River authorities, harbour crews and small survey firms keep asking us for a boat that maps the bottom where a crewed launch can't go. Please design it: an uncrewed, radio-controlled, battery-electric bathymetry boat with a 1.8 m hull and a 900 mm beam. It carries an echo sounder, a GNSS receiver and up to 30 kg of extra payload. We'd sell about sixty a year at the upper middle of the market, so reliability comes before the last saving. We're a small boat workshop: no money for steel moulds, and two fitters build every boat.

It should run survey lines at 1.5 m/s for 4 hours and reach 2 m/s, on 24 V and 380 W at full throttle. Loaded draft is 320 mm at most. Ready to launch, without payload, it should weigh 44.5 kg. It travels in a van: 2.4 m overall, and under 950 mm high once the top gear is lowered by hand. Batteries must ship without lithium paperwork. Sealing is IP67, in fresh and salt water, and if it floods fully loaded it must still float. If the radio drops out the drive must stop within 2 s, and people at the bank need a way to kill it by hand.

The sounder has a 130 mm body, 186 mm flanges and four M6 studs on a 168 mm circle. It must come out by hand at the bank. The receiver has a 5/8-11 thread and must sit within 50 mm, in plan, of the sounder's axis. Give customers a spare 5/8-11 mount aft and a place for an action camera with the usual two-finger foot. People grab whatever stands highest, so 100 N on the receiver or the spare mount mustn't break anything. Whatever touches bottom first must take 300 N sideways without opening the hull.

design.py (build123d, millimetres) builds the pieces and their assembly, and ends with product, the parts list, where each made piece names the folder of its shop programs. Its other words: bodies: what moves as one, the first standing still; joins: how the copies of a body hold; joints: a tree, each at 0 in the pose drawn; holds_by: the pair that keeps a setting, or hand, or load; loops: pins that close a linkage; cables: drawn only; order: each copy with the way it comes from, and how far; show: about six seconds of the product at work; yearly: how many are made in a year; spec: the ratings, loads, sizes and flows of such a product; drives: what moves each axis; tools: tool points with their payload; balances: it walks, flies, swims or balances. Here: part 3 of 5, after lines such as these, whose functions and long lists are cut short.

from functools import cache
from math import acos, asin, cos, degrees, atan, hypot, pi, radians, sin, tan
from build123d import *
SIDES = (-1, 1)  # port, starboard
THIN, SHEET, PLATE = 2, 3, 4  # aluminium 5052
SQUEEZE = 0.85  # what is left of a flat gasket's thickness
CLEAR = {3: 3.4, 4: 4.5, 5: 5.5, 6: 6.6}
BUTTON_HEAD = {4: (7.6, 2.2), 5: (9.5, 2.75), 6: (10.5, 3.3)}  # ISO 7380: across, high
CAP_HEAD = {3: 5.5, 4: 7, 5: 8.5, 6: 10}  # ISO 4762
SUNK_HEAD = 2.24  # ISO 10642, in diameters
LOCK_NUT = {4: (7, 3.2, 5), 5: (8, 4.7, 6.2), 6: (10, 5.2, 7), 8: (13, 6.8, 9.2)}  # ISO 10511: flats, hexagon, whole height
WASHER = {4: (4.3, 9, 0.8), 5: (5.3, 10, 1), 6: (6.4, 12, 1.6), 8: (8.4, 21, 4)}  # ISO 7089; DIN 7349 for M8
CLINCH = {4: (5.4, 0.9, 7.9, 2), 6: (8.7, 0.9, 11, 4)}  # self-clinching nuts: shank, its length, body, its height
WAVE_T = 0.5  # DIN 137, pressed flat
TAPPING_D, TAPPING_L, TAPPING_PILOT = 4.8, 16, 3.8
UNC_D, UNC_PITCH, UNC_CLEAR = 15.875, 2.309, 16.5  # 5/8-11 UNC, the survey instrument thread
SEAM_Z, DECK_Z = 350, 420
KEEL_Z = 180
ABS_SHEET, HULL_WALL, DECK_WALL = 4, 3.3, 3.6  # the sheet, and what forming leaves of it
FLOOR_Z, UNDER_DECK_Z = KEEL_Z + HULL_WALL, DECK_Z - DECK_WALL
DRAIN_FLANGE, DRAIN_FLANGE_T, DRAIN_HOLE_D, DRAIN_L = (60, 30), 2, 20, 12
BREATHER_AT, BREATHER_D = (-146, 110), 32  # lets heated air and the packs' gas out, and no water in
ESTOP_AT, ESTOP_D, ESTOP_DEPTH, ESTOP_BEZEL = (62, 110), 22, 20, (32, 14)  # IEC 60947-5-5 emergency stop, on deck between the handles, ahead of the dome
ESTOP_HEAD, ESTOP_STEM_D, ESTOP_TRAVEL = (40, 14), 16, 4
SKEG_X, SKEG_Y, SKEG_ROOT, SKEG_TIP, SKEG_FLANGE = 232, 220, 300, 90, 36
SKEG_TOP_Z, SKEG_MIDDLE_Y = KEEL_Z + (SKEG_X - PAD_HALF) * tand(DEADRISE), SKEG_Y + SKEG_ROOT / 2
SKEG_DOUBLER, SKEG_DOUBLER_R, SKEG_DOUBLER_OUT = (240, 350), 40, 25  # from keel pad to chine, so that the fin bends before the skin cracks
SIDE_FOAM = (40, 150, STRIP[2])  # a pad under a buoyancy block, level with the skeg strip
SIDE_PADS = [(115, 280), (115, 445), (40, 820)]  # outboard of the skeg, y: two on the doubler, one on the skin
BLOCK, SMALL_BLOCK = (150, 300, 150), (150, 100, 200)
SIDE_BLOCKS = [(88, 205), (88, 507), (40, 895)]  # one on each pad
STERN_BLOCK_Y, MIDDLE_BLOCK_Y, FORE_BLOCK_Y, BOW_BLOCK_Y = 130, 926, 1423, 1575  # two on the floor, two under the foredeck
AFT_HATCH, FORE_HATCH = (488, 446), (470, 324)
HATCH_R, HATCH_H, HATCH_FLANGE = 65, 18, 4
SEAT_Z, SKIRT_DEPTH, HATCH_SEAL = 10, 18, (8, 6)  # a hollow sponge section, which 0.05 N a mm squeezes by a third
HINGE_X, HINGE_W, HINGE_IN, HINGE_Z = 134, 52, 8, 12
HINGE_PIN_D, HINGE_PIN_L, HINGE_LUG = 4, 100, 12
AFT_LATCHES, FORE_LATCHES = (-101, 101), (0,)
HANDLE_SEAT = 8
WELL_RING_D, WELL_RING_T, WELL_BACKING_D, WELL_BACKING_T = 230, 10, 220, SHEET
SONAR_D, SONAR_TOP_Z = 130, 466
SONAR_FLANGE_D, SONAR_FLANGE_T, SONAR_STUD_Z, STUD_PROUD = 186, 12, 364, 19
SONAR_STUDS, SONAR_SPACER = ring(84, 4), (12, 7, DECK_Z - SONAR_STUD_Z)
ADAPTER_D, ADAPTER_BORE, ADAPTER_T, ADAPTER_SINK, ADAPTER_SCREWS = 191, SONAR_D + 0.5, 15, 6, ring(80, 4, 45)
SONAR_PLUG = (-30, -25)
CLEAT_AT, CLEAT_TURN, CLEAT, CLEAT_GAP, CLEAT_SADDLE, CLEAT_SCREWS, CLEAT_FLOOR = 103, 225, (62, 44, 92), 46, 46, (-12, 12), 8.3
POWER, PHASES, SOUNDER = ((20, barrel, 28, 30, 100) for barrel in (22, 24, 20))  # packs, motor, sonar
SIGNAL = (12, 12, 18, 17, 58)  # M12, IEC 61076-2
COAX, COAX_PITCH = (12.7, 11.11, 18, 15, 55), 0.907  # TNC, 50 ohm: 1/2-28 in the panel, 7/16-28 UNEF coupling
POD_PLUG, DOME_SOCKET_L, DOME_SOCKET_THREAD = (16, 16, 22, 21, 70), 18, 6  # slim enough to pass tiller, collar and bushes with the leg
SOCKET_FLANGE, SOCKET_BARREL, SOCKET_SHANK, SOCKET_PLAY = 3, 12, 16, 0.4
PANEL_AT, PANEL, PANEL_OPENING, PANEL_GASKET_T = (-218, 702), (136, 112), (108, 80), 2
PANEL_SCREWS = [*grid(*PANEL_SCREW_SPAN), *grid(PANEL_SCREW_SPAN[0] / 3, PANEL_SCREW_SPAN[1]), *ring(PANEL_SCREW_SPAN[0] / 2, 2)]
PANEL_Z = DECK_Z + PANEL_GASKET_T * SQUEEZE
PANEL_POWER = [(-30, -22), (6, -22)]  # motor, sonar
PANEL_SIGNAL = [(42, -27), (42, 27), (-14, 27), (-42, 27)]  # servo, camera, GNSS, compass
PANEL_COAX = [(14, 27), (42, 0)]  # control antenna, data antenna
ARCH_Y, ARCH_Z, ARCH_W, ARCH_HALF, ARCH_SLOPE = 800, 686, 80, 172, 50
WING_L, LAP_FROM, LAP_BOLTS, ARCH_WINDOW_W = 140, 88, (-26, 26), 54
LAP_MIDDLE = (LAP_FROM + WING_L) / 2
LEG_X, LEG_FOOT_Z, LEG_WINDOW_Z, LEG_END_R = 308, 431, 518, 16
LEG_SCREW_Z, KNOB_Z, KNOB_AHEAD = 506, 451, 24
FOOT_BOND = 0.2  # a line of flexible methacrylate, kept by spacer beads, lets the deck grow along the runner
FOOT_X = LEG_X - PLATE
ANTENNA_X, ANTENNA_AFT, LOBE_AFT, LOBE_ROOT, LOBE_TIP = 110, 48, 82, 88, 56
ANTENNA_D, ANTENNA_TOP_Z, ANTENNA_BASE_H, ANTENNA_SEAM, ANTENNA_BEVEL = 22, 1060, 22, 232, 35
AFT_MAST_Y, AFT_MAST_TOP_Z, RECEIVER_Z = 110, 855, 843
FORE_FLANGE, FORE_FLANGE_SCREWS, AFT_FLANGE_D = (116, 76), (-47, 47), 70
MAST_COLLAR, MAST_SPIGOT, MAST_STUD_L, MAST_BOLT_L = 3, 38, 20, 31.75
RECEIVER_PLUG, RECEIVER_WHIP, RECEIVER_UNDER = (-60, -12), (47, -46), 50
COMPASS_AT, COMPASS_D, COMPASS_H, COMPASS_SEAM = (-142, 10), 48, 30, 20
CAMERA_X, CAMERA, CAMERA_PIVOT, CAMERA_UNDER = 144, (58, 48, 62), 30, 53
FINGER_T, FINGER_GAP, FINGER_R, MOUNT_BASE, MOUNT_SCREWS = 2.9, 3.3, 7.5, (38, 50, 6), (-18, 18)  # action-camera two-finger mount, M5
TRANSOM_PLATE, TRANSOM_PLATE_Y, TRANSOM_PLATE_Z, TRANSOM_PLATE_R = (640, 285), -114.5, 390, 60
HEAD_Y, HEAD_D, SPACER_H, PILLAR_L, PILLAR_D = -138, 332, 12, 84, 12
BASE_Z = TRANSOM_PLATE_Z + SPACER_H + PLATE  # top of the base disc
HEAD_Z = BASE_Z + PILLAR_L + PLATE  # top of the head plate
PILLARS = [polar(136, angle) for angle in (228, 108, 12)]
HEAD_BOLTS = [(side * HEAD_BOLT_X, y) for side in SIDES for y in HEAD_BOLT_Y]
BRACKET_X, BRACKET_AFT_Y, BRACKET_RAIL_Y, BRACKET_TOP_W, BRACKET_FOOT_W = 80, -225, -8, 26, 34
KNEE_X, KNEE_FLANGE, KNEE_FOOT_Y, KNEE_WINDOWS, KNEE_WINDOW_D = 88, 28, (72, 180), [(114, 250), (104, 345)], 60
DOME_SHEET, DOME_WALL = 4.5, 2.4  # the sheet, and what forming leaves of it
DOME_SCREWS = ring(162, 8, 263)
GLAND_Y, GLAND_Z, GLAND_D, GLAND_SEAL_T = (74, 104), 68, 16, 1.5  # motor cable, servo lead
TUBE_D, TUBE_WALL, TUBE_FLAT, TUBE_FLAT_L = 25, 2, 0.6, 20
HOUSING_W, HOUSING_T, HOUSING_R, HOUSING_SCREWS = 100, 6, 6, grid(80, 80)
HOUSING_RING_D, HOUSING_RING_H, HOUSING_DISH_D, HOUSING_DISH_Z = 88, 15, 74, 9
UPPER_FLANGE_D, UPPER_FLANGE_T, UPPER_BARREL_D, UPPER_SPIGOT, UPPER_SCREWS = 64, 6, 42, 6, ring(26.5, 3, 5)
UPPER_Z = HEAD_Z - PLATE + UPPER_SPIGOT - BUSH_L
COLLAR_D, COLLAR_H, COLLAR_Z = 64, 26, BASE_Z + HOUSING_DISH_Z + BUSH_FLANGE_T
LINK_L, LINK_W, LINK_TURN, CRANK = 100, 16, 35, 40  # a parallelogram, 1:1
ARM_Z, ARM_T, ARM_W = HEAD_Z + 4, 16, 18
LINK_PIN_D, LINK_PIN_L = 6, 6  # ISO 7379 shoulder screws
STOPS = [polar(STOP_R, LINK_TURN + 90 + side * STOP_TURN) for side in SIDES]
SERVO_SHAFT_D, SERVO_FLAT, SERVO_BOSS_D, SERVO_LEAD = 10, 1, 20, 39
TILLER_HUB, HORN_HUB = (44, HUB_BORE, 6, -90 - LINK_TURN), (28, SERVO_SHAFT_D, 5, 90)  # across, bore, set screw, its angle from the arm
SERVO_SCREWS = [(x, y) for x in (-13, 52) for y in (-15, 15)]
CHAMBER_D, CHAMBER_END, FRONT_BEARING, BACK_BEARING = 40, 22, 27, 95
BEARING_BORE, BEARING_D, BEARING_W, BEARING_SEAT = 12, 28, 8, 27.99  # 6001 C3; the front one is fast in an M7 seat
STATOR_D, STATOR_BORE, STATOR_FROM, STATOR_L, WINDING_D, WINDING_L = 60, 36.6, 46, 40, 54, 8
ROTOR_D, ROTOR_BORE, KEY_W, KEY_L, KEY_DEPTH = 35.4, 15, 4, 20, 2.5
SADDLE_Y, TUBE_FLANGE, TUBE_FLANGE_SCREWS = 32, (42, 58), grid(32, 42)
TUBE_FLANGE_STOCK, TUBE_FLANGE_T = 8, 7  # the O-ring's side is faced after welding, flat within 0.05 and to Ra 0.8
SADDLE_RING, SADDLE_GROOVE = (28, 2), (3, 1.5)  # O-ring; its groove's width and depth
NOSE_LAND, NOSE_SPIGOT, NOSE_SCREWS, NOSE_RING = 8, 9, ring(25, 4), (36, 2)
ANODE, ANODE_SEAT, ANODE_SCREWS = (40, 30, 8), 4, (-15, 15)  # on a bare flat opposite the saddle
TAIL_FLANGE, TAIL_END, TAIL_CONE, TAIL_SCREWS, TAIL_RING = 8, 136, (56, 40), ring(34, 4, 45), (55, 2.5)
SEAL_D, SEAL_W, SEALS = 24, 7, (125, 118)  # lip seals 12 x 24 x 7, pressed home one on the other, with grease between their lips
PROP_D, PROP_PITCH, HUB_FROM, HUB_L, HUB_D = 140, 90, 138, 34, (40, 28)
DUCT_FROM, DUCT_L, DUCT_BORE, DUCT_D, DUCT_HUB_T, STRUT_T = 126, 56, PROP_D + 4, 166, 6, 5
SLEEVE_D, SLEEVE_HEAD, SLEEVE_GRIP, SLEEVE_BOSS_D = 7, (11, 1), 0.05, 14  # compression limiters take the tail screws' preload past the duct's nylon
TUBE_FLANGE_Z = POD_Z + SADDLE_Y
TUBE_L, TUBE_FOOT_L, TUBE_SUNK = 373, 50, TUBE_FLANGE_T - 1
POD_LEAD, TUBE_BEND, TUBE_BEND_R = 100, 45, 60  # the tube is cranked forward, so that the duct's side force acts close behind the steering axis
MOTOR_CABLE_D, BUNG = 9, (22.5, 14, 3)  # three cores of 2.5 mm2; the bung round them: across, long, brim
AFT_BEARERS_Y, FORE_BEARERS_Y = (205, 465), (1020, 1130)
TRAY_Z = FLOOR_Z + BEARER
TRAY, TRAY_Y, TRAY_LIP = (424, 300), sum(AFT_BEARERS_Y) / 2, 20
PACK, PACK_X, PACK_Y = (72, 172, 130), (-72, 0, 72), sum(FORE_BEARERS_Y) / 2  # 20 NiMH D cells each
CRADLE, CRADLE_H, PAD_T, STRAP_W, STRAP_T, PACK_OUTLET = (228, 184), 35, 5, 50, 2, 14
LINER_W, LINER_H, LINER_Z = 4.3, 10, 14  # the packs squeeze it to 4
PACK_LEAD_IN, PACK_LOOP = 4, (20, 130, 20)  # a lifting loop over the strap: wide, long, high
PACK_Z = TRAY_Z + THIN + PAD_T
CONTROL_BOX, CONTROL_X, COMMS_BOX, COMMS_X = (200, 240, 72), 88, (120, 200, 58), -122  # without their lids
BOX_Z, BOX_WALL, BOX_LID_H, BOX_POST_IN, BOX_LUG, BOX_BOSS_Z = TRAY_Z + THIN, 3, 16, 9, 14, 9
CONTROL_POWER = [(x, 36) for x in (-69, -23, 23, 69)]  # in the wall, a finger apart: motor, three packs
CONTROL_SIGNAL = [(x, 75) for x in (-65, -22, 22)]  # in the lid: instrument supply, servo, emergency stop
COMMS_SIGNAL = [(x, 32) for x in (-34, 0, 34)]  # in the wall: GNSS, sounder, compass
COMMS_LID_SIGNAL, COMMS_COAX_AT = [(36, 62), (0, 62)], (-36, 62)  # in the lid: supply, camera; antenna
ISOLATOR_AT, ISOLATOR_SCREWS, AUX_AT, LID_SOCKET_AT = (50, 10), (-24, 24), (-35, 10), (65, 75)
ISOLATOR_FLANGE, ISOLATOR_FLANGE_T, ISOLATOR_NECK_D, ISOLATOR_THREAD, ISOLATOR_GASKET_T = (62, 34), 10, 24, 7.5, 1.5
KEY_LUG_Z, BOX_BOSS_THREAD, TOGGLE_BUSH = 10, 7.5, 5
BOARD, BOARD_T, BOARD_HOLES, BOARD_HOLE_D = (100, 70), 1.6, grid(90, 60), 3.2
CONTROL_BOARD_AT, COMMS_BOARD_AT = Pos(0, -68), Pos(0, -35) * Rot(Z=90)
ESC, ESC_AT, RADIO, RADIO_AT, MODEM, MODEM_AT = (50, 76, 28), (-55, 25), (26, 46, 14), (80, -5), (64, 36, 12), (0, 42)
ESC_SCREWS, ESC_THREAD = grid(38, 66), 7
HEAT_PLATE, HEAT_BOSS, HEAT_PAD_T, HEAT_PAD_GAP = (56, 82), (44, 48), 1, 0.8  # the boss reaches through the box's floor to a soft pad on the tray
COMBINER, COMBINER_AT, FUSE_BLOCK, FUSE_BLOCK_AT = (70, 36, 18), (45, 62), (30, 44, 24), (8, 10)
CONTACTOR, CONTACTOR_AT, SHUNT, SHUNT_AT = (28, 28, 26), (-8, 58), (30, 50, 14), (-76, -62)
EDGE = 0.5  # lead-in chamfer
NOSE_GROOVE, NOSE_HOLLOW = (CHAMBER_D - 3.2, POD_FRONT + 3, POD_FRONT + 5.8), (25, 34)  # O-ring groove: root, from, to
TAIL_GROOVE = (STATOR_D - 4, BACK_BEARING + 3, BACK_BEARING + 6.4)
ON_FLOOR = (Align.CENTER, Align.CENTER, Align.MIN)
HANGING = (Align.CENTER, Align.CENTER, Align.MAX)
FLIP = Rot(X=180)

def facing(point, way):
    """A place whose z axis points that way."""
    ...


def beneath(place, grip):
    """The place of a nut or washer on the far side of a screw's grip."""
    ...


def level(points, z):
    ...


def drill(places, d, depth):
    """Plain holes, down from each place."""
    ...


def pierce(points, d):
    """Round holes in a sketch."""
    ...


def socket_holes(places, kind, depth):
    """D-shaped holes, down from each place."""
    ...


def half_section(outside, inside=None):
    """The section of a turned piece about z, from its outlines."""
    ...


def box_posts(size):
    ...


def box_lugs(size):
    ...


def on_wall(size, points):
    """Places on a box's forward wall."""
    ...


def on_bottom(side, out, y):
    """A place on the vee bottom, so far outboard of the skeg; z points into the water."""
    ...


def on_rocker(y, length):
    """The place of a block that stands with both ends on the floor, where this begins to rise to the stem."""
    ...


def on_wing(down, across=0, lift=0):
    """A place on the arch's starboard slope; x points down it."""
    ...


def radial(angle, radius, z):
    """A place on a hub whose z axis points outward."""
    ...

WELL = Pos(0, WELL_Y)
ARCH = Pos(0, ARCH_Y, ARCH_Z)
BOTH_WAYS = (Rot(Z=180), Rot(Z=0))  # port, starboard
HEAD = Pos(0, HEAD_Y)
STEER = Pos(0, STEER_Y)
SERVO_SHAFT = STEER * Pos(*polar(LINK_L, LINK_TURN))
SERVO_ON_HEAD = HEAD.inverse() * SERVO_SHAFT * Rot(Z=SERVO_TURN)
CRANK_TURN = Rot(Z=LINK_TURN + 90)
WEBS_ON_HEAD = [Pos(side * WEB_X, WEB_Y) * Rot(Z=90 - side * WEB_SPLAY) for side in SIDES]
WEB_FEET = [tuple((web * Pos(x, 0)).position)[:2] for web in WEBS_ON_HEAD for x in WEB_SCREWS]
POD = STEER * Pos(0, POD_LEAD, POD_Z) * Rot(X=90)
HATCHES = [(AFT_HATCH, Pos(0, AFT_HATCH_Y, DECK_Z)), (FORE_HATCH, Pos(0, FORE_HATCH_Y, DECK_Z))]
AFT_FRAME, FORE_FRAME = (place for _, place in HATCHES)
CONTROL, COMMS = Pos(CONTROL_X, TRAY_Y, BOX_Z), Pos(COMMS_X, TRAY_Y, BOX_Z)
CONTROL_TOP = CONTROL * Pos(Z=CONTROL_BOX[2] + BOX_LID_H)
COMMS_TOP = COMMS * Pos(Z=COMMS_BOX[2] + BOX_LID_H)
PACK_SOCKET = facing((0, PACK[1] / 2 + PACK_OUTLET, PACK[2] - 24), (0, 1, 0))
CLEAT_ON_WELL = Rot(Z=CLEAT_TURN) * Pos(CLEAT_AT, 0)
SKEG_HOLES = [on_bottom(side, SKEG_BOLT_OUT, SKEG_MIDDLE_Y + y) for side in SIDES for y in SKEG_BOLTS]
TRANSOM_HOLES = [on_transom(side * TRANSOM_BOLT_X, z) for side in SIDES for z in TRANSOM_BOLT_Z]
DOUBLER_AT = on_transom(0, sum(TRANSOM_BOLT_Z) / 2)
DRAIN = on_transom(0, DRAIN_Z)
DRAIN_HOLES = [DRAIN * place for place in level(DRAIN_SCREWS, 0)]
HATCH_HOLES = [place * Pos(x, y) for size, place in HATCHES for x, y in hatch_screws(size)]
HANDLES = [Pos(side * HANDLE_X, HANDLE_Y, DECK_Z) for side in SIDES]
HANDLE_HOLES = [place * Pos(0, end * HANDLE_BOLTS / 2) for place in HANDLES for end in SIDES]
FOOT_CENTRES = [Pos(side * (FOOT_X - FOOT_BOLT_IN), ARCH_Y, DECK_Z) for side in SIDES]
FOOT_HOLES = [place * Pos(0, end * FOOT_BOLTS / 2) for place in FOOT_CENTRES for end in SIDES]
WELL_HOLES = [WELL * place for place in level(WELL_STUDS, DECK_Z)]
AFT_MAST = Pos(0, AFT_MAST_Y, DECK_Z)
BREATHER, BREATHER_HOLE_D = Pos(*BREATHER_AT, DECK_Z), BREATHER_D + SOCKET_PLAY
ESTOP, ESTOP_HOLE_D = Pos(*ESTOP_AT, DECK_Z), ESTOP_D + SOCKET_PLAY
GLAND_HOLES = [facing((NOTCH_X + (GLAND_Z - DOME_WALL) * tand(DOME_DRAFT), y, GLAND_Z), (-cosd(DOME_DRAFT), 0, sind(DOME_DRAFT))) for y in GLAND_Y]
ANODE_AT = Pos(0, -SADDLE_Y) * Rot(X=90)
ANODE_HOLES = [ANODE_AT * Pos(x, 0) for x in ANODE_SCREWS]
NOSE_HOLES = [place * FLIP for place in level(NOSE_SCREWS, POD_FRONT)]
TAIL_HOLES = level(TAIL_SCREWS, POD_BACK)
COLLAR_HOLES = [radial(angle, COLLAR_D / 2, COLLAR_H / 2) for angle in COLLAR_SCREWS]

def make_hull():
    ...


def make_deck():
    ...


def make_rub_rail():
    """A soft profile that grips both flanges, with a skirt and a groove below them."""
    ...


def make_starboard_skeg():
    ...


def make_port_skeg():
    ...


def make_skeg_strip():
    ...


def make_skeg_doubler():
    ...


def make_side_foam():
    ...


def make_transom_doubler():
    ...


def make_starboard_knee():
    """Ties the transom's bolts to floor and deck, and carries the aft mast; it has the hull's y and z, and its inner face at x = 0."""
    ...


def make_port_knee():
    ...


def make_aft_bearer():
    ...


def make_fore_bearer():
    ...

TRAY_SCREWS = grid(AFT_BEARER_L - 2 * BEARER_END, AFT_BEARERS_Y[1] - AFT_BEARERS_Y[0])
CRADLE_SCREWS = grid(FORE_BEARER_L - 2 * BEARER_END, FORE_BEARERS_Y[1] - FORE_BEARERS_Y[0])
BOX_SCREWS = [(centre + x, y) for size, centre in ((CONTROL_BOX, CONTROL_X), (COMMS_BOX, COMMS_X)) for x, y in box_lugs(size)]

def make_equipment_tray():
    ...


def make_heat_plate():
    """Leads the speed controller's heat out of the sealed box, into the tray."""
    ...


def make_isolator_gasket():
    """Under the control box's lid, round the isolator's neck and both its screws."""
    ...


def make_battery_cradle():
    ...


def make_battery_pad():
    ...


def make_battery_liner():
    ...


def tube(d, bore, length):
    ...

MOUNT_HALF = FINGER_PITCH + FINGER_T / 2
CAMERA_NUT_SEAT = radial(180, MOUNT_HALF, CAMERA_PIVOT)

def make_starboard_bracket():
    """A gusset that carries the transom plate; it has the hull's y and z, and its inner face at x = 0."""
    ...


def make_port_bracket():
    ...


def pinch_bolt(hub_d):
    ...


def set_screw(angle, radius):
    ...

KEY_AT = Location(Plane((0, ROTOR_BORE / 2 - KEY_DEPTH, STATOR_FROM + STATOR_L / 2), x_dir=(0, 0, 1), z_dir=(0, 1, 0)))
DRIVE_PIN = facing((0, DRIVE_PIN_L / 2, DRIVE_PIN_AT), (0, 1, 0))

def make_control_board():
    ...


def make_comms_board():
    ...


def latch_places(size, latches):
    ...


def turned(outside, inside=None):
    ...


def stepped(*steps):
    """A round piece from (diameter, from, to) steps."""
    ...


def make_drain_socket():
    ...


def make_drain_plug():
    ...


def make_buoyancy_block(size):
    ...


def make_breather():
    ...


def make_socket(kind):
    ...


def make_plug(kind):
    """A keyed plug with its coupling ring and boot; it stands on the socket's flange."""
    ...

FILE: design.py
def make_servo_shaft():
    with BuildPart() as shaft:
        add(stepped((SERVO_SHAFT_D - 0.02, PLATE + 2 - 26, ARM_Z + ARM_T - HEAD_Z + PLATE)))
        with Locations((SERVO_FLAT - SERVO_SHAFT_D / 2, 0, ARM_Z - HEAD_Z + PLATE)):
            Box(SERVO_SHAFT_D, SERVO_SHAFT_D, ARM_T, align=(Align.MAX, Align.CENTER, Align.MIN), mode=Mode.SUBTRACT)
    return shaft.part


def make_anode():
    """Wastes in place of the aluminium pod, which is bolted to stainless steel."""
    with BuildPart() as anode:
        Box(*ANODE, align=ON_FLOOR)
        fillet(anode.edges().filter_by(Axis.X).group_by(Axis.Z)[-1], 6)
        with Locations(*[(x, 0, ANODE[2]) for x in ANODE_SCREWS]):
            CounterBoreHole(CLEAR[4] / 2, 3.75, ANODE[2] - ANODE_SEAT)
    return anode.part


def make_stator():
    end = STATOR_FROM + STATOR_L
    return turned([(WINDING_D, STATOR_FROM - WINDING_L), (WINDING_D, STATOR_FROM), (STATOR_D - 0.05, STATOR_FROM), (STATOR_D - 0.05, end), (WINDING_D, end), (WINDING_D, end + WINDING_L)],
                  [(STATOR_BORE, STATOR_FROM - WINDING_L), (STATOR_BORE, end + WINDING_L)])


def make_rotor():
    with BuildPart() as rotor:
        with BuildSketch(Plane.XY.offset(STATOR_FROM)):
            Circle(ROTOR_D / 2)
            pierce([(0, 0)], ROTOR_BORE)
            Rectangle(KEY_W, ROTOR_BORE / 2 + KEY_W - KEY_DEPTH + 0.3, align=(Align.CENTER, Align.MIN), mode=Mode.SUBTRACT)
        extrude(amount=STATOR_L)
    return rotor.part


def make_key():
    with BuildPart() as key:
        with BuildSketch():
            SlotOverall(KEY_L, KEY_W)
        extrude(amount=KEY_W)
    return key.part


def make_o_ring(bore, cord):
    with BuildPart() as seal:
        Torus((bore + cord) / 2, cord / 2)
    return seal.part


def make_lip_seal():
    """Its lip is drawn a little into the shaft, and its rubber coat into the bore."""
    return turned([(SEAL_D + 0.2, 0), (SEAL_D + 0.2, SEAL_W)], [(BEARING_BORE + 2, 0), (BEARING_BORE + 2, 2), (BEARING_BORE - 0.4, 4.5), (BEARING_BORE - 0.4, 5), (BEARING_BORE + 3, SEAL_W)])


def make_bung():
    """Shuts the top of the steering tube round the motor's cable."""
    d, length, brim = BUNG
    return turned([(d - 3, -length), (d, 3 - length), (d, 0), (TUBE_D, 0), (TUBE_D, brim)], [(MOTOR_CABLE_D, -length), (MOTOR_CABLE_D, brim)])


def make_pack():
    with BuildPart() as pack:
        Box(*PACK, align=ON_FLOOR)
        fillet(pack.edges().filter_by(Axis.Y), 8)
        chamfer([edge for end in pack.faces().filter_by(Plane.XZ) for edge in end.edges()], PACK_LEAD_IN)
        with BuildSketch(Plane.YZ):
            with Locations((0, PACK[2])):
                RectangleRounded(PACK_LOOP[1], 2 * PACK_LOOP[2], 14)
                RectangleRounded(PACK_LOOP[1] - 2 * STRAP_T, 2 * (PACK_LOOP[2] - STRAP_T), 14 - STRAP_T, mode=Mode.SUBTRACT)
        extrude(amount=PACK_LOOP[0] / 2, both=True)
        with Locations(PACK_SOCKET):
            Box(34, 34, PACK_OUTLET, align=HANGING)  # fuse holder
            Cylinder(POWER[1] / 2, SOCKET_BARREL, align=ON_FLOOR)
    return pack.part


def make_strap():
    """A webbing loop round the packs and their cradle."""
    height = PACK_Z + PACK[2] - TRAY_Z
    with BuildPart() as strap:
        with BuildSketch(Plane.XZ):
            with Locations((0, height / 2)):
                RectangleRounded(CRADLE[0] + 2 * STRAP_T, height + 2 * STRAP_T, 4 + STRAP_T)
                RectangleRounded(CRADLE[0], height, 4, mode=Mode.SUBTRACT)
        extrude(amount=STRAP_W / 2, both=True)
    return strap.part


def board_screws(board):
    return [board * place for place in level(BOARD_HOLES, BOX_BOSS_Z)]


def make_enclosure(size, board, kind, sockets):
    """A stock sealed box with mounting lugs and brass inserts, bought with the holes for its sockets."""
    with BuildPart() as box:
        with BuildSketch():
            RectangleRounded(*size[:2], 8)
        extrude(amount=size[2])
        with BuildSketch(Plane.XY.offset(BOX_WALL)):
            RectangleRounded(size[0] - 2 * BOX_WALL, size[1] - 2 * BOX_WALL, 5)
            with Locations(*box_posts(size)):
                RectangleRounded(14, 14, 4, mode=Mode.SUBTRACT)
        extrude(amount=size[2], mode=Mode.SUBTRACT)
        with BuildSketch():
            with Locations((0, box_lugs(size)[0][1]), (0, box_lugs(size)[-1][1])):
                RectangleRounded(size[0] + 2 * BOX_LUG, 20, 5)
            pierce(box_lugs(size), CLEAR[4])
        extrude(amount=BOX_WALL)
        with Locations(*board_screws(board)):
            Cylinder(3.5, BOX_BOSS_Z - 1, align=HANGING)
        drill(board_screws(board), 3, BOX_BOSS_THREAD)
        drill(level(box_posts(size), size[2]), 4, 14)
        socket_holes(on_wall(size, sockets), kind, BOX_WALL)
    return box.part


def make_control_box():
    """Its floor has a window for the heat plate."""
    with BuildPart() as box:
        add(make_enclosure(CONTROL_BOX, CONTROL_BOARD_AT, POWER, CONTROL_POWER))
        with BuildSketch(Pos(*ESC_AT)):
            RectangleRounded(*(side + 0.6 for side in HEAT_BOSS), 4)
        extrude(amount=BOX_WALL, mode=Mode.SUBTRACT)
        with Locations(*[Pos(*ESC_AT) * place * FLIP for place in level(ESC_SCREWS, 0)]):
            CounterSinkHole(CLEAR[3] / 2, SUNK_HEAD * 1.5, BOX_WALL, 90)
    return box.part


def make_enclosure_lid(size, signal, coax, holes=()):
    with BuildPart() as lid:
        with BuildSketch():
            RectangleRounded(*size[:2], 8)
        extrude(amount=BOX_LID_H)
        fillet(lid.faces().sort_by(Axis.Z)[-1].edges(), 2)
        with BuildSketch():
            RectangleRounded(size[0] - 2 * BOX_WALL, size[1] - 2 * BOX_WALL, 5)
            with Locations(*box_posts(size)):
                RectangleRounded(14, 14, 4, mode=Mode.SUBTRACT)
        extrude(amount=BOX_LID_H - BOX_WALL, mode=Mode.SUBTRACT)
        drill(level(box_posts(size), BOX_LID_H), 8, BOX_LID_H - 6)
        drill(level(box_posts(size), BOX_LID_H), CLEAR[4], BOX_LID_H)
        socket_holes(level(signal, BOX_LID_H), SIGNAL, BOX_WALL)
        socket_holes(level([coax], BOX_LID_H), COAX, BOX_WALL)
        for point, d in holes:
            drill([Pos(*point, BOX_LID_H)], d, BOX_WALL)
    return lid.part


ISOLATOR_HOLES = [(ISOLATOR_AT[0] + x, ISOLATOR_AT[1]) for x in ISOLATOR_SCREWS]
CONTROL_LID_HOLES = [(ISOLATOR_AT, ISOLATOR_NECK_D + 0.5), *[(point, CLEAR[4]) for point in ISOLATOR_HOLES], (AUX_AT, 6.2)]


def make_isolator():
    """A sealed battery isolator with blind threads in its flange; its origin lies in the gasket's underside."""
    with BuildPart() as isolator:
        add(stepped((34, -28, -ISOLATOR_FLANGE_T), (ISOLATOR_NECK_D, -ISOLATOR_FLANGE_T, 22)))
        with BuildSketch():
            SlotOverall(*ISOLATOR_FLANGE)
        extrude(amount=-ISOLATOR_FLANGE_T)
        drill([Pos(x, 0) for x in ISOLATOR_SCREWS], 4, ISOLATOR_THREAD)
        with Locations((-9, 0, -28), (9, 0, -28)):
            Cylinder(4, 10, align=HANGING)
        drill([Pos(Z=22)], 12.1, 16)
        drill([Pos(Z=KEY_LUG_Z + 1.6)], 18.4, 3.2)  # the key's lug turns in this groove,
        with Locations((0, 0, KEY_LUG_Z)):
            Box(9.2, 3.4, 22, align=(Align.MAX, Align.CENTER, Align.MIN), mode=Mode.SUBTRACT)  # and leaves by this slot when it is off
    return isolator.part


def make_isolator_key():
    with BuildPart() as key:
        add(stepped((12, 6, 26)))
        with Locations(radial(90, 0, KEY_LUG_Z)):
            Cylinder(1.5, 8.8, align=ON_FLOOR)
        with BuildSketch(Plane.YZ):
            with Locations((12, 34)):
                RectangleRounded(46, 18, 6)
        extrude(amount=3, both=True)
    return key.part


def make_toggle():
    with BuildPart() as toggle:
        add(stepped((6, -3, TOGGLE_BUSH), (3, TOGGLE_BUSH, 14.7)))
        with Locations((0, 0, -3)):
            Box(13, 8, 10, align=HANGING)
            Box(10, 0.8, 15, align=HANGING)
    return toggle.part


def make_switch_boot():
    """Covers the toggle's lever; its moulded-in nut holds the switch, and draws the boot's rim onto the lid."""
    with BuildPart() as boot:
        hexagon(11, 0, TOGGLE_BUSH)
        revolve(half_section([(10, TOGGLE_BUSH), (5.5, 10), (5.5, 15), (3.5, 16)]))
        drill([FLIP], 6, TOGGLE_BUSH)
        drill([FLIP], 3.2, 15)
    return boot.part


def make_emergency_stop():
    """A potted switch with its gasket under the bezel; the latch and the contacts inside it aren't drawn"""
    across, high = ESTOP_BEZEL
    with BuildPart() as switch:
        add(stepped((ESTOP_D, -ESTOP_DEPTH, 0), (across, 0, high)))
        chamfer(switch.faces().sort_by(Axis.Z)[-1].edges(), 2)
        drill([Pos(Z=high)], ESTOP_STEM_D + 0.4, high + 10)
        drill([Pos(Z=ESTOP_TRAVEL - 8)], ESTOP_STEM_D + 2.4, ESTOP_TRAVEL + 2)  # the stem's collar travels in this
    return switch.part


def make_emergency_stop_button():
    (across, high), under = ESTOP_HEAD, ESTOP_BEZEL[1] + ESTOP_TRAVEL
    with BuildPart() as button:
        add(stepped((ESTOP_STEM_D + 2, ESTOP_TRAVEL - 10, ESTOP_TRAVEL - 8), (ESTOP_STEM_D, ESTOP_TRAVEL - 8, under), (across, under, under + high)))
        fillet(button.faces().sort_by(Axis.Z)[-1].edges(), 8)
    return button.part


def make_module(size):
    with BuildPart() as module:
        Box(*size, align=ON_FLOOR)
        fillet(module.edges().filter_by(Axis.Z), 2)
    return module.part


def make_speed_controller():
    """Its transistors lie on its metal base."""
    with BuildPart() as controller:
        add(make_module(ESC))
        drill([place * FLIP for place in level(ESC_SCREWS, 0)], 3, ESC_THREAD)
    return controller.part


def make_heat_pad():
    with BuildPart() as pad:
        with BuildSketch():
            RectangleRounded(*(side - 2 for side in HEAT_BOSS), 3)
        extrude(amount=HEAT_PAD_T)
    return pad.part


# ================================================================ standard fasteners
def hexagon(flats, start, end, mode=Mode.ADD):
    with BuildSketch(Plane.XY.offset(start), mode=Mode.PRIVATE) as outline:
        RegularPolygon(flats / 2, 6, major_radius=False)
    extrude(outline.sketch, end - start, mode=mode)


def shank(d, length):
    return [(0.78 * d, -length), (d, 0.11 * d - length), (d, 0)]


def make_button_screw(d, length):
    across, high = BUTTON_HEAD[d]
    with BuildPart() as screw:
        revolve(half_section([*shank(d, length), (across, 0), (across, 0.15 * high), (0.45 * across, high, 0.6 * across)]))
        hexagon(0.6 * d, 0.4 * high, high, Mode.SUBTRACT)
    return screw.part


def make_cap_screw(d, length):
    with BuildPart() as screw:
        revolve(half_section([*shank(d, length), (CAP_HEAD[d], 0), (CAP_HEAD[d], 0.9 * d), (0.9 * CAP_HEAD[d], d)]))
        hexagon(0.8 * d, 0.45 * d, d, Mode.SUBTRACT)
    return screw.part


def make_sunk_screw(d, length):
    with BuildPart() as screw:
        revolve(half_section([*shank(d, length)[:2], (d, (1 - SUNK_HEAD) * d / 2), (SUNK_HEAD * d, 0)]))
        hexagon(0.6 * d, -0.44 * d, 0, Mode.SUBTRACT)
    return screw.part


def make_set_screw(d, length):
    with BuildPart() as screw:
        revolve(half_section(shank(d, length)))
        hexagon(d / 2, -0.6 * d, 0, Mode.SUBTRACT)
    return screw.part


def make_tapping_screw():
    with BuildPart() as screw:
        revolve(half_section([(1, -TAPPING_L), (TAPPING_D, 3.8 - TAPPING_L), (TAPPING_D, 0), (9.1, 0), (9.1, 2.3), (6.1, 4)]))
        with Locations((0, 0, 4)), PolarLocations(0, 2, 0, 180):
            Box(4.5, 1, 2, align=HANGING, mode=Mode.SUBTRACT)
    return screw.part


def make_link_pin():
    with BuildPart() as pin:
        add(stepped((5, -9.5, 0), (LINK_PIN_D - 0.04, 0, LINK_PIN_L), (10, LINK_PIN_L, LINK_PIN_L + 4.5)))
        hexagon(3, LINK_PIN_L + 2, LINK_PIN_L + 4.5, Mode.SUBTRACT)
    return pin.part


def make_mast_bolt():
    with BuildPart() as bolt:
        revolve(half_section(shank(UNC_D, MAST_BOLT_L)))
        hexagon(23.8, 0, 10)
    return bolt.part


def make_lock_nut(d):
    flats, high, whole = LOCK_NUT[d]
    with BuildPart() as nut:
        hexagon(flats, 0, high)
        revolve(half_section([(0.94 * flats, high), (0.8 * flats, whole)]))
        Hole(d / 2)
    return nut.part


def make_thin_nut(d, flats, high):
    with BuildPart() as nut:
        hexagon(flats, 0, high)
        Hole(d / 2)
    return nut.part


def make_clinch_nut(d):
    shank_d, shank_l, across, high = CLINCH[d]
    return turned([(shank_d, -shank_l), (shank_d, 0), (across, 0), (across, high)], [(d, -shank_l), (d, high)])


def make_clinch_stud(d, length):
    return turned([(d, 0), (d, length - 0.1 * d), (0.8 * d, length)])


def make_wing_nut():
    with BuildPart() as nut:
        revolve(half_section([(12, 0), (9.6, 7.8)]))
        with BuildSketch(Plane.YZ):
            Polygon((4, 2.8), (11.7, 7.8), (15, 13.8), (10.2, 15.6), (4, 7.8), align=None)
            mirror(about=Plane.YZ)
        extrude(amount=1.2, both=True)
        Hole(3)
    return nut.part


def make_washer(d):
    bore, across, thick = WASHER[d]
    return tube(across, bore, thick)


def make_duct_sleeve():
    """A headed compression limiter; its knurl isn't drawn"""
    across, high = SLEEVE_HEAD
    return turned([(SLEEVE_D - 0.4, -DUCT_HUB_T), (SLEEVE_D, EDGE - DUCT_HUB_T), (SLEEVE_D, 0), (across, 0), (across, high)], [(CLEAR[4], -DUCT_HUB_T), (CLEAR[4], high)])


def make_sealing_washer():
    return tube(21, GLAND_D, GLAND_SEAL_T)


def make_dowel(d, length):
    return turned([(0.8 * d, 0), (d, 0.1 * d), (d, length - 0.1 * d), (0.8 * d, length)])


def make_gland():
    with BuildPart() as gland:
        revolve(half_section([(GLAND_D, -8), (GLAND_D, 3.5), (15.2, 3.5), (15.2, 5.5), (21.2, 5.5), (21.2, 19), (15.2, 25)]))
        hexagon(19, 0, 3.5)
        Hole(5)
    return gland.part


# ================================================================ the places of all copies
def raised(places, by):
    return [place * Pos(Z=by) for place in places]


def backs(places, grip):
    return [beneath(place, grip) for place in places]


def on(frame, places):
    return [frame * place for place in places]


def seals_on(frame):
    return [frame * Pos(Z=SEAT_Z)]


def in_bilge(stations):
    """Places inside the vee bottom on both sides: on the skeg's doubler, or ahead of it on the skin."""
    return [beneath(on_bottom(side, out, y), HULL_WALL + (ABS_SHEET if y < SKEG_MIDDLE_Y + SKEG_DOUBLER[1] / 2 else 0)) for side in SIDES for out, y in stations]


HATCH_SCREWS = raised(HATCH_HOLES, HATCH_FLANGE)
HINGE_PINS = [place * facing((side * (HINGE_X - HINGE_W / 2 - HINGE_LUG), HINGE_IN - size[1] / 2, HINGE_Z), (side, 0, 0)) for size, place in HATCHES for side in SIDES]
PANEL_TOP = Pos(*PANEL_AT, PANEL_Z + SHEET)
DECK_POWER, DECK_SIGNAL, DECK_COAX = (on(PANEL_TOP, level(points, 0)) for points in (PANEL_POWER, PANEL_SIGNAL, PANEL_COAX))
BOX_POWER, BOX_SIGNAL = on(CONTROL, on_wall(CONTROL_BOX, CONTROL_POWER)), on(CONTROL_TOP, level(CONTROL_SIGNAL, 0))
COMMS_SOCKETS, LID_SOCKET = on(COMMS, on_wall(COMMS_BOX, COMMS_SIGNAL)), CONTROL_TOP * Pos(*LID_SOCKET_AT)
COMMS_LID_SOCKETS, COMMS_COAX = on(COMMS_TOP, level(COMMS_LID_SIGNAL, 0)), COMMS_TOP * Pos(*COMMS_COAX_AT)
MOTOR_SOCKETS, SERVO_SOCKETS, CAMERA_SOCKETS = [DECK_POWER[0], BOX_POWER[0]], [DECK_SIGNAL[0], BOX_SIGNAL[1]], [DECK_SIGNAL[1], COMMS_LID_SOCKETS[1]]
SUPPLY_SOCKETS, CONTROL_COAX, DATA_COAX = [BOX_SIGNAL[0], COMMS_LID_SOCKETS[0]], [DECK_COAX[0], LID_SOCKET], [DECK_COAX[1], COMMS_COAX]
ESC_SEAT = CONTROL * Pos(*ESC_AT)
ISOLATOR = CONTROL_TOP * Pos(*ISOLATOR_AT, -BOX_WALL - ISOLATOR_GASKET_T * SQUEEZE)
SONAR_SOCKET = WELL * Pos(*SONAR_PLUG, SONAR_TOP_Z)
RECEIVER = Pos(0, ARCH_Y, RECEIVER_Z)
RECEIVER_SOCKET = RECEIVER * Pos(*RECEIVER_PLUG, RECEIVER_UNDER) * FLIP
ANTENNAS = [ARCH * Pos(side * ANTENNA_X, -ANTENNA_AFT) for side in SIDES]
CAMERA_AT = ARCH * Pos(CAMERA_X, 0)
CAMERA_SCREW = CAMERA_AT * radial(0, MOUNT_HALF, CAMERA_PIVOT)
LAP_SCREWS = [ARCH * way * on_wing(LAP_MIDDLE, y, PLATE) for way in BOTH_WAYS for y in LAP_BOLTS]
LEG_SCREWS, KNOBS = ([Pos(0, ARCH_Y + ahead) * way * radial(0, LEG_X, z) for way in BOTH_WAYS] for ahead, z in ((0, LEG_SCREW_Z), (KNOB_AHEAD, KNOB_Z)))
FLANGE_SCREWS = [ARCH * Pos(x, 0, PLATE) for x in FORE_FLANGE_SCREWS]
MOUNT_BOLTS = [CAMERA_AT * Pos(0, y, MOUNT_BASE[2]) for y in MOUNT_SCREWS]
HEAD_SCREWS = on(HEAD, level(HEAD_BOLTS, BASE_Z))
HOUSING_BOLTS = on(STEER, level(HOUSING_SCREWS, BASE_Z + HOUSING_T))
SERVO_FACE = HEAD * SERVO_ON_HEAD * Pos(Z=HEAD_Z - PLATE)
TILLER, HORN = (place * Pos(Z=ARM_Z) * CRANK_TURN for place in (STEER, SERVO_SHAFT))
CRANK_PINS = [place * Pos(CRANK, 0, ARM_T) for place in (TILLER, HORN)]
PINCH_BOLTS = [TILLER * pinch_bolt(TILLER_HUB[0]), HORN * pinch_bolt(HORN_HUB[0])]
FLAT_TURN = Rot(Z=LINK_TURN)
STOP_POSTS = on(STEER, level(STOPS, HEAD_Z))
COLLAR = STEER * Pos(Z=COLLAR_Z)
DOME = HEAD * Pos(Z=HEAD_Z)
GLAND_SEATS = on(DOME, GLAND_HOLES)
GLANDS = raised(GLAND_SEATS, GLAND_SEAL_T * SQUEEZE)
DOME_SOCKETS = backs(GLAND_SEATS, DOME_WALL)
DOME_PLUGS = raised(DOME_SOCKETS, DOME_SOCKET_L)
TUBE_FOOT = STEER * Pos(0, POD_LEAD, TUBE_FLANGE_Z)
TUBE = STEER * Pos(Z=TUBE_FLANGE_Z + TUBE_FLANGE_T - TUBE_SUNK)
BEARINGS = [POD * Pos(Z=z) for z in (FRONT_BEARING, BACK_BEARING)]
HUB_END = POD * Pos(Z=HUB_FROM + HUB_L)
SLEEVES = raised(on(POD, TAIL_HOLES), TAIL_FLANGE + DUCT_HUB_T)
CONTROL_BOARD, COMMS_BOARD = CONTROL * CONTROL_BOARD_AT * Pos(Z=BOX_BOSS_Z), COMMS * COMMS_BOARD_AT * Pos(Z=BOX_BOSS_Z)
PACKS = [Pos(x, PACK_Y, PACK_Z) for x in PACK_X]
HERE = [Pos()]

PLACES = {
    "Hull": HERE, "Deck": HERE, "Rub rail": HERE,
    "Port skeg": [Pos(-SKEG_X, SKEG_Y, SKEG_TOP_Z)], "Starboard skeg": [Pos(SKEG_X, SKEG_Y, SKEG_TOP_Z)],
    "Skeg doubler": [beneath(on_bottom(side, SKEG_DOUBLER_OUT, SKEG_MIDDLE_Y), HULL_WALL) for side in SIDES],
    "Skeg strip": backs(SKEG_HOLES[1::3], HULL_WALL + ABS_SHEET), "Skeg screw": raised(SKEG_HOLES, SHEET),
    "Side foam": in_bilge(SIDE_PADS), "Buoyancy block": [*raised(in_bilge(SIDE_BLOCKS), SIDE_FOAM[2]), Pos(0, FORE_BLOCK_Y, UNDER_DECK_Z - BLOCK[2]) * Rot(Z=90)],
    "Small buoyancy block": [Pos(0, STERN_BLOCK_Y, FLOOR_Z), on_rocker(MIDDLE_BLOCK_Y, SMALL_BLOCK[1]), Pos(-SMALL_BLOCK[2] / 2, BOW_BLOCK_Y, UNDER_DECK_Z - SMALL_BLOCK[1] / 2) * Plane.YZ.location],
    "Breather": [BREATHER], "Breather nut": [beneath(BREATHER, DECK_WALL)], "Port knee": [Pos(-KNEE_X, 0)], "Starboard knee": [Pos(KNEE_X, 0)],
    "Drain socket": [DRAIN], "Drain screw": raised(DRAIN_HOLES, DRAIN_FLANGE_T), "Drain nut": backs(DRAIN_HOLES, HULL_WALL + SHEET),
    "Drain seal": raised([DRAIN], DRAIN_FLANGE_T), "Drain plug": raised([DRAIN], DRAIN_FLANGE_T + GLAND_SEAL_T * SQUEEZE),
    "Transom doubler": [DOUBLER_AT * Pos(Z=-HULL_WALL - SHEET)],
    "Port bracket": [Pos(-BRACKET_X, 0)], "Starboard bracket": [Pos(BRACKET_X, 0)],
    "Transom bolt": raised(TRANSOM_HOLES, PLATE), "Transom nut": backs(TRANSOM_HOLES, HULL_WALL + SHEET + THIN),
    "Aft bearer": [Pos(0, y, FLOOR_Z) for y in AFT_BEARERS_Y], "Fore bearer": [Pos(0, y, FLOOR_Z) for y in FORE_BEARERS_Y],
    "Equipment tray": [Pos(0, TRAY_Y, TRAY_Z)], "Battery cradle": [Pos(0, PACK_Y, TRAY_Z)], "Battery pad": [Pos(0, PACK_Y, TRAY_Z + THIN)],
    "Tray screw": on(Pos(0, TRAY_Y), level(TRAY_SCREWS, BOX_Z)) + on(Pos(0, PACK_Y), level(CRADLE_SCREWS, TRAY_Z + THIN)),
    "Battery liner": [Pos(0, PACK_Y, PACK_Z + LINER_Z)], "Battery pack": PACKS, "Pack plug": [pack * PACK_SOCKET for pack in PACKS], "Battery strap": [Pos(0, PACK_Y, TRAY_Z)],
    "Control box": [CONTROL], "Control lid": [CONTROL * Pos(Z=CONTROL_BOX[2])], "Comms box": [COMMS], "Comms lid": [COMMS * Pos(Z=COMMS_BOX[2])],
    "Box screw": on(Pos(0, TRAY_Y), level(BOX_SCREWS, BOX_Z + BOX_WALL)), "Clinch nut": backs(on(Pos(0, TRAY_Y), level(BOX_SCREWS, BOX_Z)), THIN),
    "Control lid screw": on(CONTROL, level(box_posts(CONTROL_BOX), CONTROL_BOX[2] + 6)), "Comms lid screw": on(COMMS, level(box_posts(COMMS_BOX), COMMS_BOX[2] + 6)),
    "Control board": [CONTROL_BOARD], "Comms board": [COMMS_BOARD],
    "Control board screw": on(CONTROL_BOARD, level(BOARD_HOLES, BOARD_T)), "Comms board screw": on(COMMS_BOARD, level(BOARD_HOLES, BOARD_T)),
    "Heat plate": [ESC_SEAT * Pos(Z=BOX_WALL)], "Heat pad": [ESC_SEAT], "Controller screw": backs(on(ESC_SEAT, level(ESC_SCREWS, 0)), 0),
    "Pack combiner": [CONTROL * Pos(*COMBINER_AT, BOX_WALL)], "Fuse block": [CONTROL * Pos(*FUSE_BLOCK_AT, BOX_WALL)],

    "Contactor": [CONTROL * Pos(*CONTACTOR_AT, BOX_WALL)], "Shunt regulator": [CONTROL * Pos(*SHUNT_AT, BOX_WALL)],
    "Emergency stop": [ESTOP], "Emergency stop button": [ESTOP], "Emergency stop nut": [beneath(ESTOP, DECK_WALL + PLATE)],
    "Emergency stop socket": BOX_SIGNAL[2:], "Emergency stop plug": raised(BOX_SIGNAL[2:], SOCKET_FLANGE),
    "Speed controller": [ESC_SEAT * Pos(Z=BOX_WALL + PLATE)], "Control receiver": [CONTROL * Pos(*RADIO_AT, BOX_WALL)], "Radio modem": [COMMS * Pos(*MODEM_AT, BOX_WALL)],
    "Isolator": [ISOLATOR], "Isolator key": [ISOLATOR], "Isolator gasket": [ISOLATOR], "Isolator screw": on(CONTROL_TOP, level(ISOLATOR_HOLES, 0)),
    "Auxiliary switch": [CONTROL_TOP * Pos(*AUX_AT)], "Switch boot": [CONTROL_TOP * Pos(*AUX_AT)],
    "Control power socket": BOX_POWER[1:], "Inner power plug": raised(BOX_POWER[1:], SOCKET_FLANGE), "Power socket nut": backs(BOX_POWER, BOX_WALL),
    "Deck power nut": backs(DECK_POWER, SHEET), "Deck signal nut": backs(DECK_SIGNAL, SHEET),
    "Motor socket": MOTOR_SOCKETS, "Motor plug": raised(MOTOR_SOCKETS, SOCKET_FLANGE), "Sonar socket": DECK_POWER[1:], "Sonar plug": raised(DECK_POWER[1:], SOCKET_FLANGE),
    "Deck signal socket": DECK_SIGNAL[2:], "Deck signal plug": raised(DECK_SIGNAL[2:], SOCKET_FLANGE), "Instrument plug": [SONAR_SOCKET, RECEIVER_SOCKET],
    "Comms socket": COMMS_SOCKETS, "Inner signal plug": raised(COMMS_SOCKETS, SOCKET_FLANGE), "Signal socket nut": backs(BOX_SIGNAL + COMMS_LID_SOCKETS + COMMS_SOCKETS, BOX_WALL),
    "Servo socket": SERVO_SOCKETS, "Servo plug": raised(SERVO_SOCKETS, SOCKET_FLANGE) + DOME_PLUGS[1:],
    "Supply socket": SUPPLY_SOCKETS, "Supply plug": raised(SUPPLY_SOCKETS, SOCKET_FLANGE), "Camera socket": CAMERA_SOCKETS, "Camera plug": raised(CAMERA_SOCKETS, SOCKET_FLANGE),
    "Control coax socket": CONTROL_COAX, "Control coax plug": raised(CONTROL_COAX, SOCKET_FLANGE), "Data coax socket": DATA_COAX, "Data coax plug": raised(DATA_COAX, SOCKET_FLANGE),
    "Coax nut": backs(DECK_COAX, SHEET) + backs([LID_SOCKET, COMMS_COAX], BOX_WALL),
    "Aft hatch frame": [AFT_FRAME], "Aft hatch seal": seals_on(AFT_FRAME), "Aft hatch lid": [AFT_FRAME], "Aft latch": on(AFT_FRAME, latch_places(AFT_HATCH, AFT_LATCHES)),
    "Fore hatch frame": [FORE_FRAME], "Fore hatch seal": seals_on(FORE_FRAME), "Fore hatch lid": [FORE_FRAME], "Fore latch": on(FORE_FRAME, latch_places(FORE_HATCH, FORE_LATCHES)),
    "Hinge pin": HINGE_PINS, "Hatch screw": HATCH_SCREWS, "Hatch washer": backs(HATCH_HOLES, DECK_WALL), "Hatch nut": backs(HATCH_HOLES, DECK_WALL + WASHER[4][2]),
    "Handle": HANDLES, "Handle backing": backs(HANDLES, DECK_WALL), "Handle screw": raised(HANDLE_HOLES, HANDLE_SEAT), "Handle nut": backs(HANDLE_HOLES, DECK_WALL + SHEET),
    "Connector gasket": [Pos(*PANEL_AT, DECK_Z)], "Connector plate": [Pos(*PANEL_AT, PANEL_Z)], "Connector screw": on(PANEL_TOP, level(PANEL_SCREWS, 0)),
    "Connector backing": [Pos(*PANEL_AT, UNDER_DECK_Z - PLATE)],
    "Well tube": [WELL * Pos(Z=KEEL_Z)], "Well ring": [WELL * Pos(Z=FLOOR_Z)], "Well backing": [WELL * Pos(Z=UNDER_DECK_Z - WELL_BACKING_T)],
    "Well plate": [WELL * Pos(Z=DECK_Z)], "Well stud": raised(WELL_HOLES, -DECK_WALL - WELL_BACKING_T),
    "Sonar": [WELL], "Sonar spacer": on(WELL, level(SONAR_STUDS, SONAR_STUD_Z)), "Sonar adapter": [WELL * Pos(Z=KEEL_Z)],
    "Adapter screw": backs(on(WELL, level(ADAPTER_SCREWS, KEEL_Z + ADAPTER_SINK)), 0),
    "Sonar nut": on(WELL, level(SONAR_STUDS, DECK_Z + PLATE)), "Lock washer": raised(WELL_HOLES, PLATE), "Wing nut": raised(WELL_HOLES, PLATE + WAVE_T),
    "Cable cleat": [WELL * Pos(Z=DECK_Z + PLATE) * CLEAT_ON_WELL], "Cleat screw": [WELL * CLEAT_ON_WELL * Pos(x, 0, DECK_Z + PLATE + CLEAT_FLOOR) for x in CLEAT_SCREWS],
    "Arch foot": [Pos(0, ARCH_Y, DECK_Z) * way * Pos(FOOT_X, 0) for way in BOTH_WAYS], "Foot backing": backs([place * way for place, way in zip(FOOT_CENTRES, BOTH_WAYS)], DECK_WALL + FOOT_BOND),
    "Foot screw": raised(FOOT_HOLES, SHEET), "Foot nut": backs(FOOT_HOLES, DECK_WALL + FOOT_BOND + PLATE),
    "Arch top": [ARCH], "Arch leg": on(ARCH, BOTH_WAYS), "Lap screw": LAP_SCREWS, "Lap nut": backs(LAP_SCREWS, 2 * PLATE),
    "Leg screw": LEG_SCREWS, "Arch knob": KNOBS, "Leg nut": backs(LEG_SCREWS, PLATE + SHEET), "Knob nut": backs(KNOBS, PLATE + SHEET),
    "Fore mast flange": [ARCH], "Flange screw": FLANGE_SCREWS, "Flange nut": backs(FLANGE_SCREWS, 2 * PLATE),
    "Fore mast": [ARCH * Pos(Z=PLATE + MAST_COLLAR)], "Aft mast": [AFT_MAST * Pos(Z=PLATE + MAST_COLLAR)], "Mast stud": [RECEIVER * FLIP],
    "Mast socket": [ARCH * Pos(Z=PLATE), AFT_MAST * Pos(Z=PLATE), Pos(0, AFT_MAST_Y, AFT_MAST_TOP_Z) * FLIP],
    "Mast disc": [AFT_MAST], "Mast backing": [beneath(AFT_MAST, DECK_WALL)], "Mast bolt": [beneath(ARCH, PLATE), beneath(AFT_MAST, DECK_WALL + PLATE)],
    "Receiver body": [RECEIVER], "Receiver radome": [RECEIVER], "Receiver whip": [RECEIVER * Pos(*RECEIVER_WHIP, RECEIVER_UNDER)],
    "Antenna socket": ANTENNAS, "Antenna nut": backs(ANTENNAS, PLATE), "Antenna": raised(ANTENNAS, ANTENNA_BASE_H),
    "Compass": [ARCH * Pos(*COMPASS_AT)], "Compass nut": [beneath(ARCH * Pos(*COMPASS_AT), PLATE)],
    "Camera mount": [CAMERA_AT], "Mount screw": MOUNT_BOLTS, "Mount nut": backs(MOUNT_BOLTS, MOUNT_BASE[2] + PLATE),
    "Camera": [CAMERA_AT], "Camera screw": [CAMERA_SCREW], "Camera nut": [CAMERA_AT * CAMERA_NUT_SEAT],
    "Transom plate": [HEAD * Pos(Z=TRANSOM_PLATE_Z - SHEET)], "Disc spacer": on(HEAD, level(HEAD_BOLTS, TRANSOM_PLATE_Z)), "Base disc": [HEAD * Pos(Z=BASE_Z - PLATE)],
    "Head bolt": HEAD_SCREWS, "Head nut": backs(HEAD_SCREWS, SPACER_H + SHEET + 2 * PLATE),
    "Lower housing": [STEER * Pos(Z=BASE_Z)], "Housing bolt": HOUSING_BOLTS, "Housing nut": backs(HOUSING_BOLTS, HOUSING_T + PLATE),
    "Bush": [STEER * Pos(Z=BASE_Z + HOUSING_DISH_Z) * FLIP, STEER * Pos(Z=UPPER_Z)],
    "Pillar": on(HEAD, level(PILLARS, BASE_Z)), "Pillar foot screw": backs(on(HEAD, level(PILLARS, BASE_Z)), PLATE), "Pillar top screw": on(HEAD, level(PILLARS, HEAD_Z)),
    "Head web": on(HEAD * Pos(Z=BASE_Z), WEBS_ON_HEAD), "Web foot screw": backs(on(HEAD, level(WEB_FEET, BASE_Z)), PLATE), "Web top screw": on(HEAD, level(WEB_FEET, HEAD_Z)),
    "Head plate": [HEAD * Pos(Z=HEAD_Z - PLATE)], "Upper housing": [STEER * Pos(Z=UPPER_Z)], "Upper housing screw": backs(on(STEER, level(UPPER_SCREWS, HEAD_Z)), PLATE + UPPER_FLANGE_T),
    "Stop post": STOP_POSTS, "Stop bolt": raised(STOP_POSTS, SPACER_H), "Stop nut": backs(STOP_POSTS, PLATE),
    "Servo case": [SERVO_FACE], "Servo shaft": [SERVO_SHAFT * Pos(Z=HEAD_Z - PLATE) * FLAT_TURN], "Servo screw": on(SERVO_FACE, level(SERVO_SCREWS, PLATE)),
    "Servo horn": [HORN], "Horn screw": [HORN * set_screw(HORN_HUB[3], SERVO_SHAFT_D / 2 - SERVO_FLAT + 10)],
    "Tiller": [TILLER], "Tiller screw": [TILLER * set_screw(TILLER_HUB[3], TUBE_D / 2 - TUBE_FLAT + 10)], "Pinch bolt": PINCH_BOLTS, "Pinch nut": backs(PINCH_BOLTS, ARM_W),
    "Link": [CRANK_PINS[0] * Pos(Z=WASHER[6][2]) * Rot(Z=-90)], "Link washer": CRANK_PINS, "Link pin": CRANK_PINS,
    "Collar": [COLLAR], "Collar screw": raised(on(COLLAR, COLLAR_HOLES), (TUBE_D - COLLAR_D) / 2 + 16),
    "Dome": [DOME], "Dome screw": on(DOME, level(DOME_SCREWS, DOME_WALL)), "Gland": GLANDS, "Gland seal": GLAND_SEATS,
    "Dome motor socket": DOME_SOCKETS[:1], "Dome servo socket": DOME_SOCKETS[1:], "Pod plug": DOME_PLUGS[:1],
    "Steering tube": [TUBE], "Tube flange": [TUBE_FOOT], "Saddle O-ring": [TUBE_FOOT * Pos(Z=-SADDLE_GROOVE[1] / 2)], "Tube bung": [TUBE * Pos(Z=TUBE_L)],
    "Saddle screw": on(TUBE_FOOT, level(TUBE_FLANGE_SCREWS, TUBE_FLANGE_T)), "Anode": [POD * ANODE_AT], "Anode screw": raised(on(POD, ANODE_HOLES), ANODE_SEAT),
    "Pod housing": [POD], "Nose cap": [POD], "Tail cap": [POD], "Duct": [POD], "Stator": [POD], "Rotor": [POD], "Propeller shaft": [POD], "Propeller": [POD],
    "Nose screw": raised(on(POD, NOSE_HOLES), NOSE_LAND), "Duct sleeve": SLEEVES, "Tail screw": raised(SLEEVES, SLEEVE_HEAD[1]),
    "Nose O-ring": [POD * Pos(Z=sum(NOSE_GROOVE[1:]) / 2)], "Tail O-ring": [POD * Pos(Z=sum(TAIL_GROOVE[1:]) / 2)], "Lip seal": [POD * Pos(Z=z) for z in SEALS],
    "Bearing inner ring": BEARINGS, "Bearing outer ring": BEARINGS, "Rotor key": [POD * KEY_AT], "Drive pin": [POD * DRIVE_PIN * FLIP],
    "Thrust washer": [POD * Pos(Z=HUB_FROM)], "Propeller washer": [HUB_END], "Propeller nut": [HUB_END * Pos(Z=WASHER[8][2])],
}


def placed(name, piece):
    return [place * piece for place in PLACES[name]]


if __name__ == "__main__":
    assembly = Compound(children=[
        *placed("Hull", make_hull()),  # Hull
        *placed("Deck", make_deck()),  # Deck
        *placed("Rub rail", make_rub_rail()),  # Rub rail
        *placed("Port skeg", make_port_skeg()),  # Port skeg
        *placed("Starboard skeg", make_starboard_skeg()),  # Starboard skeg
        *placed("Skeg doubler", make_skeg_doubler()),  # Skeg doubler
        *placed("Skeg strip", make_skeg_strip()),  # Skeg strip
        *placed("Skeg screw", make_button_screw(5, 20)),  # Skeg screw
        *placed("Side foam", make_side_foam()),  # Side foam
        *placed("Buoyancy block", make_buoyancy_block(BLOCK)),  # Buoyancy block
        *placed("Small buoyancy block", make_buoyancy_block(SMALL_BLOCK)),  # Small buoyancy block
        *placed("Breather", make_breather()),  # Breather
        *placed("Breather nut", make_thin_nut(BREATHER_D, 41, 6)),  # Breather nut
        *placed("Port knee", make_port_knee()),  # Port knee
        *placed("Starboard knee", make_starboard_knee()),  # Starboard knee
        *placed("Drain socket", make_drain_socket()),  # Drain socket
        *placed("Drain screw", make_button_screw(4, 16)),  # Drain screw
        *placed("Drain nut", make_lock_nut(4)),  # Drain nut
        *placed("Drain seal", make_sealing_washer()),  # Drain seal
        *placed("Drain plug", make_drain_plug()),  # Drain plug
        *placed("Transom doubler", make_transom_doubler()),  # Transom doubler
        *placed("Port bracket", make_port_bracket()),  # Port bracket
        *placed("Starboard bracket", make_starboard_bracket()),  # Starboard bracket
        *placed("Transom bolt", make_button_screw(6, 25)),  # Transom bolt
        *placed("Transom nut", make_lock_nut(6)),  # Transom nut
        *placed("Aft bearer", make_aft_bearer()),  # Aft bearer
        *placed("Fore bearer", make_fore_bearer()),  # Fore bearer
        *placed("Equipment tray", make_equipment_tray()),  # Equipment tray
        *placed("Battery cradle", make_battery_cradle()),  # Battery cradle
        *placed("Battery pad", make_battery_pad()),  # Battery pad
        *placed("Tray screw", make_tapping_screw()),  # Tray screw
        *placed("Battery liner", make_battery_liner()),  # Battery liner
        *placed("Battery pack", make_pack()),  # Battery pack
        *placed("Pack plug", make_plug(POWER)),  # Pack plug
        *placed("Battery strap", make_strap()),  # Battery strap
        *placed("Control box", make_control_box()),  # Control box
        *placed("Control lid", make_enclosure_lid(CONTROL_BOX, CONTROL_SIGNAL, LID_SOCKET_AT, CONTROL_LID_HOLES)),  # Control lid
        *placed("Comms box", make_enclosure(COMMS_BOX, COMMS_BOARD_AT, SIGNAL, COMMS_SIGNAL)),  # Comms box
        *placed("Comms lid", make_enclosure_lid(COMMS_BOX, COMMS_LID_SIGNAL, COMMS_COAX_AT)),  # Comms lid
        *placed("Box screw", make_button_screw(4, 8)),  # Box screw
        *placed("Clinch nut", make_clinch_nut(4)),  # Clinch nut
        *placed("Control lid screw", make_cap_screw(4, 16)),  # Control lid screw
        *placed("Comms lid screw", make_cap_screw(4, 16)),  # Comms lid screw
        *placed("Control board", make_control_board()),  # Control board
        *placed("Comms board", make_comms_board()),  # Comms board
        *placed("Control board screw", make_cap_screw(3, 8)),  # Control board screw
        *placed("Comms board screw", make_cap_screw(3, 8)),  # Comms board screw
        *placed("Speed controller", make_speed_controller()),  # Speed controller
        *placed("Heat plate", make_heat_plate()),  # Heat plate
        *placed("Heat pad", make_heat_pad()),  # Heat pad
        *placed("Controller screw", make_sunk_screw(3, 12)),  # Controller screw
        *placed("Pack combiner", make_module(COMBINER)),  # Pack combiner
        *placed("Fuse block", make_module(FUSE_BLOCK)),  # Fuse block
        *placed("Contactor", make_module(CONTACTOR)),  # Contactor
        *placed("Shunt regulator", make_module(SHUNT)),  # Shunt regulator
        *placed("Emergency stop", make_emergency_stop()),  # Emergency stop
        *placed("Emergency stop button", make_emergency_stop_button()),  # Emergency stop button
        *placed("Emergency stop nut", make_thin_nut(ESTOP_D, 27, 6)),  # Emergency stop nut
        *placed("Emergency stop socket", make_socket(SIGNAL)),  # Emergency stop socket
        *placed("Emergency stop plug", make_plug(SIGNAL)),  # Emergency stop plug
        *placed("Control receiver", make_module(RADIO)),  # Control receiver
        *placed("Radio modem", make_module(MODEM)),  # Radio modem
        *placed("Isolator", make_isolator()),  # Isolator
        *placed("Isolator key", make_isolator_key()),  # Isolator key
        *placed("Isolator gasket", make_isolator_gasket()),  # Isolator gasket
